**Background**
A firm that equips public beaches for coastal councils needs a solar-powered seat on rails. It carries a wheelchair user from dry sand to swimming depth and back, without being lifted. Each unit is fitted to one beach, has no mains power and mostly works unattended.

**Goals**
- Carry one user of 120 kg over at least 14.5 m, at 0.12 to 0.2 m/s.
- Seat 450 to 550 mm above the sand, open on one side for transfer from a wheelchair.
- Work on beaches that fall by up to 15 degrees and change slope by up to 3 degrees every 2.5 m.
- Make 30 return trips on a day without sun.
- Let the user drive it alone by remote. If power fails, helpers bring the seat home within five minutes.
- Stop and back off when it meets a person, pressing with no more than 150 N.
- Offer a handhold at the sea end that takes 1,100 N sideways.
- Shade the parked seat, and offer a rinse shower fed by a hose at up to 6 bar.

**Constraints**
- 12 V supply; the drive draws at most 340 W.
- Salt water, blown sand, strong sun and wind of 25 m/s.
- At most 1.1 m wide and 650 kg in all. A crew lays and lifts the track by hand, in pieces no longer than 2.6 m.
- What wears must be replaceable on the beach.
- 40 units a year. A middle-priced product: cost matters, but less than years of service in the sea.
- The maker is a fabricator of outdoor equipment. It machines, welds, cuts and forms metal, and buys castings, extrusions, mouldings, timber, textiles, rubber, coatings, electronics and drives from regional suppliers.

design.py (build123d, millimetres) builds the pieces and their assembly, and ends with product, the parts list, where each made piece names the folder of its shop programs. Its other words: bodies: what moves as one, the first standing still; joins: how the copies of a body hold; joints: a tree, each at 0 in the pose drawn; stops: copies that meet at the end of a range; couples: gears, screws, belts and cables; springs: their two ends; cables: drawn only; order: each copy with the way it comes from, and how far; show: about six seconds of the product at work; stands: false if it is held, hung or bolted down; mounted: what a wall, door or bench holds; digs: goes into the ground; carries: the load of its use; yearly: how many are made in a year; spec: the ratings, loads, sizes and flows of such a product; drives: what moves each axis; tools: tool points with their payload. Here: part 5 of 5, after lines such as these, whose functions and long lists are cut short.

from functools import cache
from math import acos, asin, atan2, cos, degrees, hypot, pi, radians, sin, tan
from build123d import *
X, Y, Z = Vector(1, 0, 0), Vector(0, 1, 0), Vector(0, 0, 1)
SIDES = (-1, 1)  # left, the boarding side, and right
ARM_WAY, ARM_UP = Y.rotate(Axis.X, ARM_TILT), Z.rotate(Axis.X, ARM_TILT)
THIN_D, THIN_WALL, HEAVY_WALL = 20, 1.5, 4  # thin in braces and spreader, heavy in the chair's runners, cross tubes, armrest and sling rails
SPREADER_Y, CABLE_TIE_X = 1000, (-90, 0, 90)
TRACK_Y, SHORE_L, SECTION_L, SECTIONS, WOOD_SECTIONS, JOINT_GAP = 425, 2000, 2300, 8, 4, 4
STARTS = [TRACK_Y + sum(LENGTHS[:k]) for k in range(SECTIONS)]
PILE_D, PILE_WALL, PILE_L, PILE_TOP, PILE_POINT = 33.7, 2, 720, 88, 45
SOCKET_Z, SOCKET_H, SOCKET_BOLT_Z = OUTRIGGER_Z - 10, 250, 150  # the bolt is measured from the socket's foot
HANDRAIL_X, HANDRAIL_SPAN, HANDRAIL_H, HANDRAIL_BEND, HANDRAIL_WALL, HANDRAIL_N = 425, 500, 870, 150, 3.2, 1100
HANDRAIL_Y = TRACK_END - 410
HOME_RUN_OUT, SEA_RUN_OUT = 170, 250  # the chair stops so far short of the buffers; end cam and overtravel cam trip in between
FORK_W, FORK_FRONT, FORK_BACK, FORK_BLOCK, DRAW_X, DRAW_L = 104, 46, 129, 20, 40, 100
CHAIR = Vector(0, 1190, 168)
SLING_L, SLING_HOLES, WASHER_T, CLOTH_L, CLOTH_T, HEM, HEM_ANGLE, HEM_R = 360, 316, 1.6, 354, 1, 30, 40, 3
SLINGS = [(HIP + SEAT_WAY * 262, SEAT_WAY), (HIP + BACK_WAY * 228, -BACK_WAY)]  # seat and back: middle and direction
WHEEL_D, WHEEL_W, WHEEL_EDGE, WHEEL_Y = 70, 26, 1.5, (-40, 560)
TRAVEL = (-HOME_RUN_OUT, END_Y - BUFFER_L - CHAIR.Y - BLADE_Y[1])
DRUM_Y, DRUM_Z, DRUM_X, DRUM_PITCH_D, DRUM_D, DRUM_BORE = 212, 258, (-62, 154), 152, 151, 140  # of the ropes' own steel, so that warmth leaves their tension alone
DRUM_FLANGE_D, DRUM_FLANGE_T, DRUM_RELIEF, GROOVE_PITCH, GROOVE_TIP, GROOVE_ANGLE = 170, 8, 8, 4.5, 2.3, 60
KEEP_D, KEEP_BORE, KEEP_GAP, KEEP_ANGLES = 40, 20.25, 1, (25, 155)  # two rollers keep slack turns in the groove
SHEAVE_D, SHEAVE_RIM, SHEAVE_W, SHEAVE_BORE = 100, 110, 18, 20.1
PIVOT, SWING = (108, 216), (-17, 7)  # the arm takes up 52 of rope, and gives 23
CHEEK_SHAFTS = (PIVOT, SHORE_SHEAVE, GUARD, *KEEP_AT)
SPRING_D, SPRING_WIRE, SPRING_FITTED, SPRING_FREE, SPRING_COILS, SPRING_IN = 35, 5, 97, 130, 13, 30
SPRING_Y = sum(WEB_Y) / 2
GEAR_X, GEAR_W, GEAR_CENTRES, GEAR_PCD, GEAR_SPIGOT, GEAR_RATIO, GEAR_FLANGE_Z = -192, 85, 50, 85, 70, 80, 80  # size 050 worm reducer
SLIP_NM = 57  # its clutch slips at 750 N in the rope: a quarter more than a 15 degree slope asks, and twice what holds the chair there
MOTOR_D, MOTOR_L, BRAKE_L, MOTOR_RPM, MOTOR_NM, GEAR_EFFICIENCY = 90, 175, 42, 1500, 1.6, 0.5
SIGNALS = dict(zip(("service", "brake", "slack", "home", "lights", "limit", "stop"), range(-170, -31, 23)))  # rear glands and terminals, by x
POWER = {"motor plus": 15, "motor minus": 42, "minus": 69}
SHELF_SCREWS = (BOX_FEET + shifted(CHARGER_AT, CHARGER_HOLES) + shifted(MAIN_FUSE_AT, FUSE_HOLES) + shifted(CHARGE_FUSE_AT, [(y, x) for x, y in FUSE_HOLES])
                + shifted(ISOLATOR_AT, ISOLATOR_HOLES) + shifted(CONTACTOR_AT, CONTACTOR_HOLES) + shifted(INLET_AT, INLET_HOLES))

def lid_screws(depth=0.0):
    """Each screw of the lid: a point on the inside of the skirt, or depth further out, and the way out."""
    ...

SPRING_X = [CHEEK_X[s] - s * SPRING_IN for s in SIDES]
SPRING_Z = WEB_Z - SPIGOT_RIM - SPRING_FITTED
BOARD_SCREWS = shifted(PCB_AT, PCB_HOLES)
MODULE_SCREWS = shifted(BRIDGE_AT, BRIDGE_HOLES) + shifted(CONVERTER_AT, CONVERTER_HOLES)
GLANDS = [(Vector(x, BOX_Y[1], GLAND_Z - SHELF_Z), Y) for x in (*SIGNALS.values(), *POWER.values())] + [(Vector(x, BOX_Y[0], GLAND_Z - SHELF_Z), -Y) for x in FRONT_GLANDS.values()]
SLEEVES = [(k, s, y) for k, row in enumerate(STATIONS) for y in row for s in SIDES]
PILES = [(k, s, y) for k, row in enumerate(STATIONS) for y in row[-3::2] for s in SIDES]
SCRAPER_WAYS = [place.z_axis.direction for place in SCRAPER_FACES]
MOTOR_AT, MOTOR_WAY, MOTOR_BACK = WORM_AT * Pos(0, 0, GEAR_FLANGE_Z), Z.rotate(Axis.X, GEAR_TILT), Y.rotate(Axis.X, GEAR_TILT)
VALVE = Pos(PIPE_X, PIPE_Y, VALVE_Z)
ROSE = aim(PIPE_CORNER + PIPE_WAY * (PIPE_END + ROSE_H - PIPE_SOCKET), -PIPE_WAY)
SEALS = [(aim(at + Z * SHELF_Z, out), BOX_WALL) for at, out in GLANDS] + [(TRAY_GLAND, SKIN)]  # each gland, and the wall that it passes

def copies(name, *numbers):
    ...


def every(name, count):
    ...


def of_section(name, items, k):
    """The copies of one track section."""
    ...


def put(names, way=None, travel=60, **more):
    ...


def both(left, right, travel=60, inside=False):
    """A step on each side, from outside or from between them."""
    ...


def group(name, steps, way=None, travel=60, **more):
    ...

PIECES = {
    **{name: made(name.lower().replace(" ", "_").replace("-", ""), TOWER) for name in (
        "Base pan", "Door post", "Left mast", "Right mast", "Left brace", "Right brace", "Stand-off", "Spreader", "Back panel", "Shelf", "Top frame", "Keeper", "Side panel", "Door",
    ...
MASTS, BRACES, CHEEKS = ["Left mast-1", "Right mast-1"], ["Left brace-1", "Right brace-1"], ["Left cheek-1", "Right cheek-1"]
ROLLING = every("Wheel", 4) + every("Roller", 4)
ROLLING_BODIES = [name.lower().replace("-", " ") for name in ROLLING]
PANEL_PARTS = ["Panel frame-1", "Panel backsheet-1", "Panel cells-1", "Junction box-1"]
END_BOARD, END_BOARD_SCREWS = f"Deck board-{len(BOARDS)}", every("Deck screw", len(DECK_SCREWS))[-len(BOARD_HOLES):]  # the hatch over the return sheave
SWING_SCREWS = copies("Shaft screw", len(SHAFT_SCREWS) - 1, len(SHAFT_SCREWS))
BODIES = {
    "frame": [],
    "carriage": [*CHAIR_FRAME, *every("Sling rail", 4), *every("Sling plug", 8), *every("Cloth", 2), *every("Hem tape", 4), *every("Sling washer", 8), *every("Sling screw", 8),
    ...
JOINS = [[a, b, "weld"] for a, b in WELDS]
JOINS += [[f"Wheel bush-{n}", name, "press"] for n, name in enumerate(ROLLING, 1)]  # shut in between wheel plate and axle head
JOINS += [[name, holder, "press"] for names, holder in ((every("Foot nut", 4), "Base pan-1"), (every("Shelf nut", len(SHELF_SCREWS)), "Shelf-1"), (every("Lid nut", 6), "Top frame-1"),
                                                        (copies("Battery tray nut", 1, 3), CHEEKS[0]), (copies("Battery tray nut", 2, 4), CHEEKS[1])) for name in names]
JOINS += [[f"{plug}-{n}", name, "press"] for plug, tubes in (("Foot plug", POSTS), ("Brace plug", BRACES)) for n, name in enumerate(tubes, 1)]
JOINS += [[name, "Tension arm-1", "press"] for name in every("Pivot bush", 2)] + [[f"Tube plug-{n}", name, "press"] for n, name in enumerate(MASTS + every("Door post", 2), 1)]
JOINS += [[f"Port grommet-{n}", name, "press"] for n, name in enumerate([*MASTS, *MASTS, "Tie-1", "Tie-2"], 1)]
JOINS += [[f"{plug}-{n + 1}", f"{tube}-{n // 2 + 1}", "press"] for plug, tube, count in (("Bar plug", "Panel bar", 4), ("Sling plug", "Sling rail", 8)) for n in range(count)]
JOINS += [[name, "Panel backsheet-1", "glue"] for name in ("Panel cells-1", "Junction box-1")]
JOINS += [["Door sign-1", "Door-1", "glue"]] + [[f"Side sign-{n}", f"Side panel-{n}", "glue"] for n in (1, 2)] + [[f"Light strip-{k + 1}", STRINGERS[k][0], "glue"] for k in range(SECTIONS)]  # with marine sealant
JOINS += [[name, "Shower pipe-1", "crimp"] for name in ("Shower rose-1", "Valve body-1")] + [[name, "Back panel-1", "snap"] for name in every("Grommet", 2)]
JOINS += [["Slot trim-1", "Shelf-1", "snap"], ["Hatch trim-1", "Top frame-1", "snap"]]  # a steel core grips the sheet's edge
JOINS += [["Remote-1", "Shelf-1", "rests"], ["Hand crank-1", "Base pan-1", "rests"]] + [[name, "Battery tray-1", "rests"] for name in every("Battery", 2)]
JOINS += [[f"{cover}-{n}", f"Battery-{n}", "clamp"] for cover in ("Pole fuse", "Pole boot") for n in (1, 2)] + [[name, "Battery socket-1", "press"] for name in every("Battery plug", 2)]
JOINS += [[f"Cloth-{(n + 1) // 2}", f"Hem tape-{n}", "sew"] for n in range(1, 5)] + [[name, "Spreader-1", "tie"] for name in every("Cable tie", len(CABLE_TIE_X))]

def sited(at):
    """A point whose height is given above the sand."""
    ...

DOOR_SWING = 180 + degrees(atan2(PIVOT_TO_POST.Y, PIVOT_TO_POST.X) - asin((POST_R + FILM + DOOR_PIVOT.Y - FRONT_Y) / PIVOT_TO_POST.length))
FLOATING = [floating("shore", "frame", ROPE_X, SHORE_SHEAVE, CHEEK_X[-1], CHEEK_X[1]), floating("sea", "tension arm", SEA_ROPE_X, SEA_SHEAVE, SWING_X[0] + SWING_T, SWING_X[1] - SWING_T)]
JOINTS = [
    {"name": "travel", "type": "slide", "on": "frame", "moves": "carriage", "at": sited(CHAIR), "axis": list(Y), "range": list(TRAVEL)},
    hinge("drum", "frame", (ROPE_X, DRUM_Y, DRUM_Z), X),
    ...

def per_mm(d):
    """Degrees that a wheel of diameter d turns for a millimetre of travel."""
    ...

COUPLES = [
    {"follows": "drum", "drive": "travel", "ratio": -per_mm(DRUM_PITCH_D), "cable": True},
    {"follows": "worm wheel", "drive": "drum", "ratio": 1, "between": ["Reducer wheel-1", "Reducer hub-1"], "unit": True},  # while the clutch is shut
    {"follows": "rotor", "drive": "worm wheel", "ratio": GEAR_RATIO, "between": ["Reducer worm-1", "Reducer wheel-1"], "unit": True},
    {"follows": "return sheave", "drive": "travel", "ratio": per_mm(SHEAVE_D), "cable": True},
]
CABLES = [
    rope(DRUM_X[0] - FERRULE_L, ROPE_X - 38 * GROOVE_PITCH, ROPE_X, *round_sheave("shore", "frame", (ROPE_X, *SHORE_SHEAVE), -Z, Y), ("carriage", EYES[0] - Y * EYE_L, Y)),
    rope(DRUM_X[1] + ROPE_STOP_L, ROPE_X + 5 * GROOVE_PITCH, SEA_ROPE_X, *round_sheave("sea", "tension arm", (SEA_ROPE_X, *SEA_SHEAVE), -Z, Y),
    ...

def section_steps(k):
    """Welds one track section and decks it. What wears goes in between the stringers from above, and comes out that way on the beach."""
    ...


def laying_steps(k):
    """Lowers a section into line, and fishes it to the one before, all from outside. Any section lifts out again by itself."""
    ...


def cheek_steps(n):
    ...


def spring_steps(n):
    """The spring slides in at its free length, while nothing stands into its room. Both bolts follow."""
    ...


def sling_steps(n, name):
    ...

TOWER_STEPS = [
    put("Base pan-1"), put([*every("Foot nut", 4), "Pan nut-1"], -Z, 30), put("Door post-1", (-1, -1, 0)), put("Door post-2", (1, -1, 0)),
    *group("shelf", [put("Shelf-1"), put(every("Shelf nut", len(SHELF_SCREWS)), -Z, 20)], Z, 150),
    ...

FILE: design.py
WINCH_STEPS = [
    *group("left cheek", cheek_steps(1) + [put("Slack sensor-1", -X), put("Sensor nut-1", -X)]),
    *group("drum shaft", [put("Drum shaft-1"), put("Hub key-1", Y, 20),
                          *group("drum", [put("Drum-1"), *both("Drum flange-1", "Drum flange-2", 20), put("Hub-1", -X), put(every("Hub screw", 4), -X)], X, 360), put("Hub set screw-1", Z, 80)], X, 200),
    put(every("Cheek shaft", 3), X), put("Sheave-1", X, 100),
    *[step for n in (1, 2) for step in group(f"rope roller {n}", [put(f"Cheek shaft-{n + 3}"), put(f"Rope roller-{n}", X, 240)], Y.rotate(Axis.X, KEEP_ANGLES[n - 1]))],
    put(every("Shaft screw", 2 * len(CHEEK_SHAFTS))[::2], -X),
    *group("tension arm", [put("Tension arm-1"), *both("Pivot bush-1", "Pivot bush-2", 20),
                           *group("swing shaft", [put("Swing shaft-1"), put("Sheave-2", X)], (0, 1, -1), 80), *both(*SWING_SCREWS)], X, 360),
    *group("right cheek", cheek_steps(2), X, 120), put(every("Shaft screw", 2 * len(CHEEK_SHAFTS))[1::2], X), put(every("Insert screw", 2), Z, 100),
    *spring_steps(1), *spring_steps(2),
    put("Reducer key-1", Y, 20),
    *group("gearmotor", [put(["Reducer case-1", "Reducer wheel-1", "Reducer hub-1", "Clutch lever-1", "Reducer worm-1", *every("Reducer bearing", 2), *every("Worm bearing", 2)]), put("Torque arm-1", X, 20), put(every("Reducer screw", 4), X, 30),
                         put(["Motor case-1", "Motor armature-1", "Motor brake-1", "Brake lever-1"], MOTOR_WAY), put(every("Motor screw", 4), MOTOR_WAY, 240)], -X, 120),
    put("Torque spacer-1", Y, 120), put("Torque bolt-1", -X, 100), put("Torque nut-1", X, 20),
    put(["Limit switch case-1", "Limit switch rotor-1"], X), put("Limit spacer-1", -Z), put("Limit spacer-2", Z), put(every("Limit screw", 2), X, 70),
    put("Battery tray-1", Z), put(every("Battery tray screw", 2), Z),
]
REAR_GLANDS = len(SIGNALS) + len(POWER)
BOX_STEPS = [
    put("Control box-1"), *[step for part, way in ((slice(REAR_GLANDS), Y), (slice(REAR_GLANDS, None), -Y))
                            for step in (put(every("Gland", len(GLANDS))[part], way, 30), put(every("Gland nut", len(GLANDS))[part], -way, 15))],
    put(["Control board-1", "Motor driver-1", "Converter-1"], Z, 80), put(every("Board screw", len(BOARD_SCREWS)) + every("Module screw", len(MODULE_SCREWS)), Z, 80),
    put("Back-off button-1", -Y, 40), put("Button nut-1", Y, 30), put("Box cover-1", Z), put(every("Cover screw", 4), Z),
]
CARRIAGE_STEPS = [
    put("Hoop runner-1"), put("Hoop top-1", Z, 100), put(every("Cross tube", 5), X), put("Hoop runner-2", X), put("Hoop top-2", X), put("Footrest-1", Z),
    put("Armrest-1", (0, 0.2, 1), 100), put(every("Wheel plate", 2), -Z), put("Rope lug-1", -X), *both(copies("Scraper bracket", 1, 3), copies("Scraper bracket", 2, 4)),
    *[put(copies("Sling cradle", *range(4 * n + 1, 4 * n + 5)), way.cross(X), 30) for n, (_, way) in enumerate(SLINGS)],
    *sling_steps(2, "back"), *sling_steps(1, "seat"),
    *both(every("Sling screw", 8)[::2], every("Sling screw", 8)[1::2]),
    *[step for n, (body, name) in enumerate(zip(ROLLING_BODIES, ROLLING)) for out in [X * SIDES[n % 2]]
      for step in (*group(body, [put(name), put(f"Wheel bush-{n + 1}", out, 30)], out), put(f"Axle-{n + 1}", out), put(f"Axle nut-{n + 1}", -out, 30))],
    *[step for n, way in enumerate(SCRAPER_WAYS, 1) for step in (put(f"Scraper-{n}", path=[[0, 0, -40]]), put(copies("Scraper screw", 2 * n - 1, 2 * n), way, 12))],
    put(every("Rope eye", 2), -Z), put(every("Eye bolt", 2), Z), put(every("Eye nut", 2), -Z, 30), put("Home magnet-1", X, 20), put("Magnet screw-1", X, 20),
]
END_STEPS = [
    put(copies("Buffer", 3, 4), -Y), put(copies("Buffer nut", 3, 4), Y, 30), put(every("Draw bolt", 2), Y, DRAW_L + 10), put(every("Draw nut", 2), -Y, DRAW_L + 10),
    *group("fork", [put("Fork block-1"), put("Fork plate-1", -Z), put("Fork plate-2", Z), *group("return sheave", [put("Sheave-3"), put("Return pin-1", Z, 30)], -Y, 130),
                    put("Return bolt-1", Z), put("Return nut-1", -Z)], path=[[0, -150, 0], [-30, 0, 0], [0, 0, 120]]),
]
SHORE_PILES = of_section("Pile", PILES, 0)
PILE_SCREWS = every("Sleeve screw", len(PILES))
COVERS, COVER_SCREWS = every("Pile cover", len(SLEEVES)), every("Pile cover screw", len(SLEEVES))
ORDER = [
    *group("tower", TOWER_STEPS),
    *group("winch", WINCH_STEPS, X, 550), put(every("Foot screw", 4), path=[[0, 0, 16], [0, -420, 0]]),
    *group("control box", BOX_STEPS, Z, 200), put("Charge controller-1", path=[[-12, 0, 25], [0, 0, 150]]), put(["Main fuse-1", "Charge fuse-1", "Isolator-1", "Contactor-1", "Battery socket-1"], Z, 150),
    put(every("Shelf screw", len(SHELF_SCREWS)), Z, 120), put(["Stop button-1", "Home button-1"], Y), put(["Stop nut-1", "Button nut-2"], path=[[0, -52, 0], [0, 0, 80]]), put("Remote-1", Z, 150), put("Hatch trim-1", Z, 20),
    *[step for n in (2, 1) for step in group(f"battery {n}", [put(f"Battery-{n}"), put([f"Pole fuse-{n}", f"Pole boot-{n}"], Z, 30)], -Y, 400)],
    put("Battery clamp-1", -Y), put(every("Clamp screw", 2), Z, 30), put(every("Battery plug", 2), -Y, 100), put("Hand crank-1", path=[[15, 0, 12], [0, -420, 0]]),
    put("Door washer-1", Z, 20),
    *group("door", [put("Door-1"), put("Door sign-1", -Y), put(["Lock barrel-1", "Lock plug-1"], -Y), put("Lock nut-1", Y)], -Y), put("Door pivot-1", Z, 30), put("Door pivot-2", -Z, 30), put("Pivot nut-1", Z, 20),
    put("Lock tongue-1", Y, 10), put("Tongue washer-1", Y, 10), put("Tongue screw-1", Y, 15),
    *group("section 1", section_steps(0), Y, 200), put(every("Lug shim", 2), Z, 80), *both(copies("Joint bolt", 1, 2), copies("Joint bolt", 3, 4), 30), put(SHORE_PILES, Z, PILE_L + 60),
    *group("carriage", CARRIAGE_STEPS, Y, STARTS[1] - CHAIR.Y + 400),  # on dry sand; it comes off the same way when the second section is lifted out
    *[step for k in range(1, SECTIONS) for step in laying_steps(k)],
    put(every("Pile", len(PILES))[len(SHORE_PILES):], Z, PILE_L + 60), *both(PILE_SCREWS[::2], PILE_SCREWS[1::2], 30), *both(COVERS[::2], COVERS[1::2]), *both(COVER_SCREWS[::2], COVER_SCREWS[1::2], 30),
    put(every("Handrail", 2), Z, SOCKET_H + 20),
    *[step for n, s in enumerate(SIDES, 1) for step in (put(copies("Socket bolt", n, n + 2), Y * s), put(copies("Socket nut", n, n + 2), -Y * s, 20))],
    put(["Rope ferrule-1", "Rope stop-1"], in_place="threaded"),  # fixed when the ropes have been laid in through the right slot, the sea rope round the open return sheave and by its plain end through the fairlead
    put(END_BOARD, Z), put(END_BOARD_SCREWS, Z, 30),
    *group("service tray", [put("Service tray-1"), put("Router-1", ARM_UP), put(every("Router screw", 2), -ARM_UP), put(["Camera-1", "Beacon-1"], ARM_WAY),
                            put(every("Fitting nut", 2), -ARM_WAY, 20), put(f"Gland-{len(SEALS)}", -ARM_WAY, 30), put(f"Gland nut-{len(SEALS)}", ARM_WAY, 15)], ARM_UP, 100),
    *both(copies("Tray screw", 1, 2), copies("Tray screw", 3, 4), 30, inside=True), put(every("Cable tie", len(CABLE_TIE_X)), in_place="tied"),
    put(every("Saddle", 4), ARM_UP), put(every("Panel bar", 2), ARM_UP), put(every("Bar bolt", 4), ARM_UP, 100), put(every("Bar nut", 4), -ARM_UP),
    *both(copies("Bar plug", 1, 3), copies("Bar plug", 2, 4), 30),
    put(PANEL_PARTS, ARM_UP, 100), put(every("Panel screw", 4), -ARM_UP), put(every("Solar connector", 2), in_place="threaded"),
    *[step for n, s in enumerate(SIDES, 1) for step in (put(f"Side panel-{n}", X * s), put(f"Side sign-{n}", X * s), put(copies("Side screw", 3 * n - 2, 3 * n - 1, 3 * n), X * s))],
    put(every("Top screw", 4), Z), put("Lid-1", Z, 120), *[put(f"Lid screw-{n}", out, 30) for n, (_, out) in enumerate(lid_screws(), 1)],
]


def ride(to, seconds):
    """The chair goes to a place on the track. Its wheels roll on the rails; the ropes turn the guide sheaves, and slide them after the drum's groove."""
    idlers = {body: -to * per_mm(WHEEL_D) for body in ROLLING_BODIES[:4]}
    for name, s in (("shore", 1), ("sea", -1)):
        idlers |= {f"{name} sheave.turn": s * to * per_mm(SHEAVE_D), f"{name} sheave.slide": -to * GROOVE_PITCH / (pi * DRUM_PITCH_D)}
    return {"move": {"travel": to, **idlers}, "seconds": seconds}


ROPE_PULL = round(min(SLIP_NM, MOTOR_NM * GEAR_RATIO * GEAR_EFFICIENCY) / (DRUM_PITCH_D / 2000))  # the clutch lets no more through, even from a stalling motor
SPEED = round(MOTOR_RPM / GEAR_RATIO / 60 * pi * DRUM_PITCH_D)
USER_KG = 120

product = {
    "name": "Solar-powered sea access chair on a track",
    "yearly": 40,
    "pieces": PIECES,
    "bodies": BODIES,
    "joins": JOINS,
    "joints": JOINTS,
    "stops": [
        {"joint": "travel", "at": TRAVEL[0], "between": ["Wheel plate-1", "Buffer-1"]},
        {"joint": "travel", "at": TRAVEL[1], "between": ["Wheel plate-1", "Buffer-3"]},
        *[{"joint": "tension arm", "at": at, "between": [SWING_SCREWS[0], "Left cheek-1"]} for at in SWING],
        *[{"joint": joint["name"] + ".slide", "at": at, "between": [f"Sheave-{n}", wall]}
          for n, joint, walls in zip((1, 2), FLOATING, (CHEEKS, ["Tension arm-1"] * 2)) for at, wall in zip(joint["range"], walls)],
        {"joint": "door", "at": 0, "between": ["Door-1", "Keeper-1"]},
        {"joint": "door", "at": round(DOOR_SWING, 1), "between": ["Door sign-1", "Door post-2"]},
    ],
    "couples": COUPLES,
    "springs": [{"copy": f"Spring-{n}", "from": ["frame", sited((x, SPRING_Y, SPRING_Z))], "to": ["tension arm", sited((x, SPRING_Y, SPRING_Z + SPRING_FITTED))]} for n, x in enumerate(SPRING_X, 1)],
    "drives": [{"joint": "travel", "by": ["Motor case-1", "Motor armature-1"], "rated": ROPE_PULL, "peak": ROPE_PULL, "speed": SPEED, "brake": True}],
    "tools": [{"on": "Cloth-1", "at": sited(CHAIR + SLINGS[0][0] + Z * (THIN_D / 2 + CLOTH_T)), "payload_kg": USER_KG}],
    "cables": CABLES,
    "order": ORDER,
    "show": [ride(2500, 2), ride(TRAVEL[1] - SEA_RUN_OUT, 2.5), ride(2500, 2), ride(0, 1.5)],
    "carries": [{"on": [name], "newtons": USER_KG * 10} for name in ("Cloth-1", "Footrest-1", "Slat-3")],  # the sitter, the same person rising in the water, or on the deck behind the chair
    "stands": False,  # anchored: the track is screwed to piles that are driven into the beach, and the tower is bolted to the track
    "mounted": every("Pile", len(PILES)),  # the sand also carries the tower's pan and the ties, and the beach slopes
    "digs": every("Pile", len(PILES)),
    "spec": {
        "grams": 490000,
        "volts": 12,
        "watts": 340,
        "loads": [{"on": "Handrail-1", "newtons": HANDRAIL_N, "way": list(-X), "at": sited((-HANDRAIL_X, HANDRAIL_Y, SOCKET_Z + HANDRAIL_H))}],
        "flows": [{"of": "water", "bar": 6, "in": sited(VALVE.position - Z * 55), "out": sited((ROSE * Pos(0, 0, 4)).position), "open": {"valve": 90}, "shut": {"valve": 0}, "bore": 8}],
    },
}
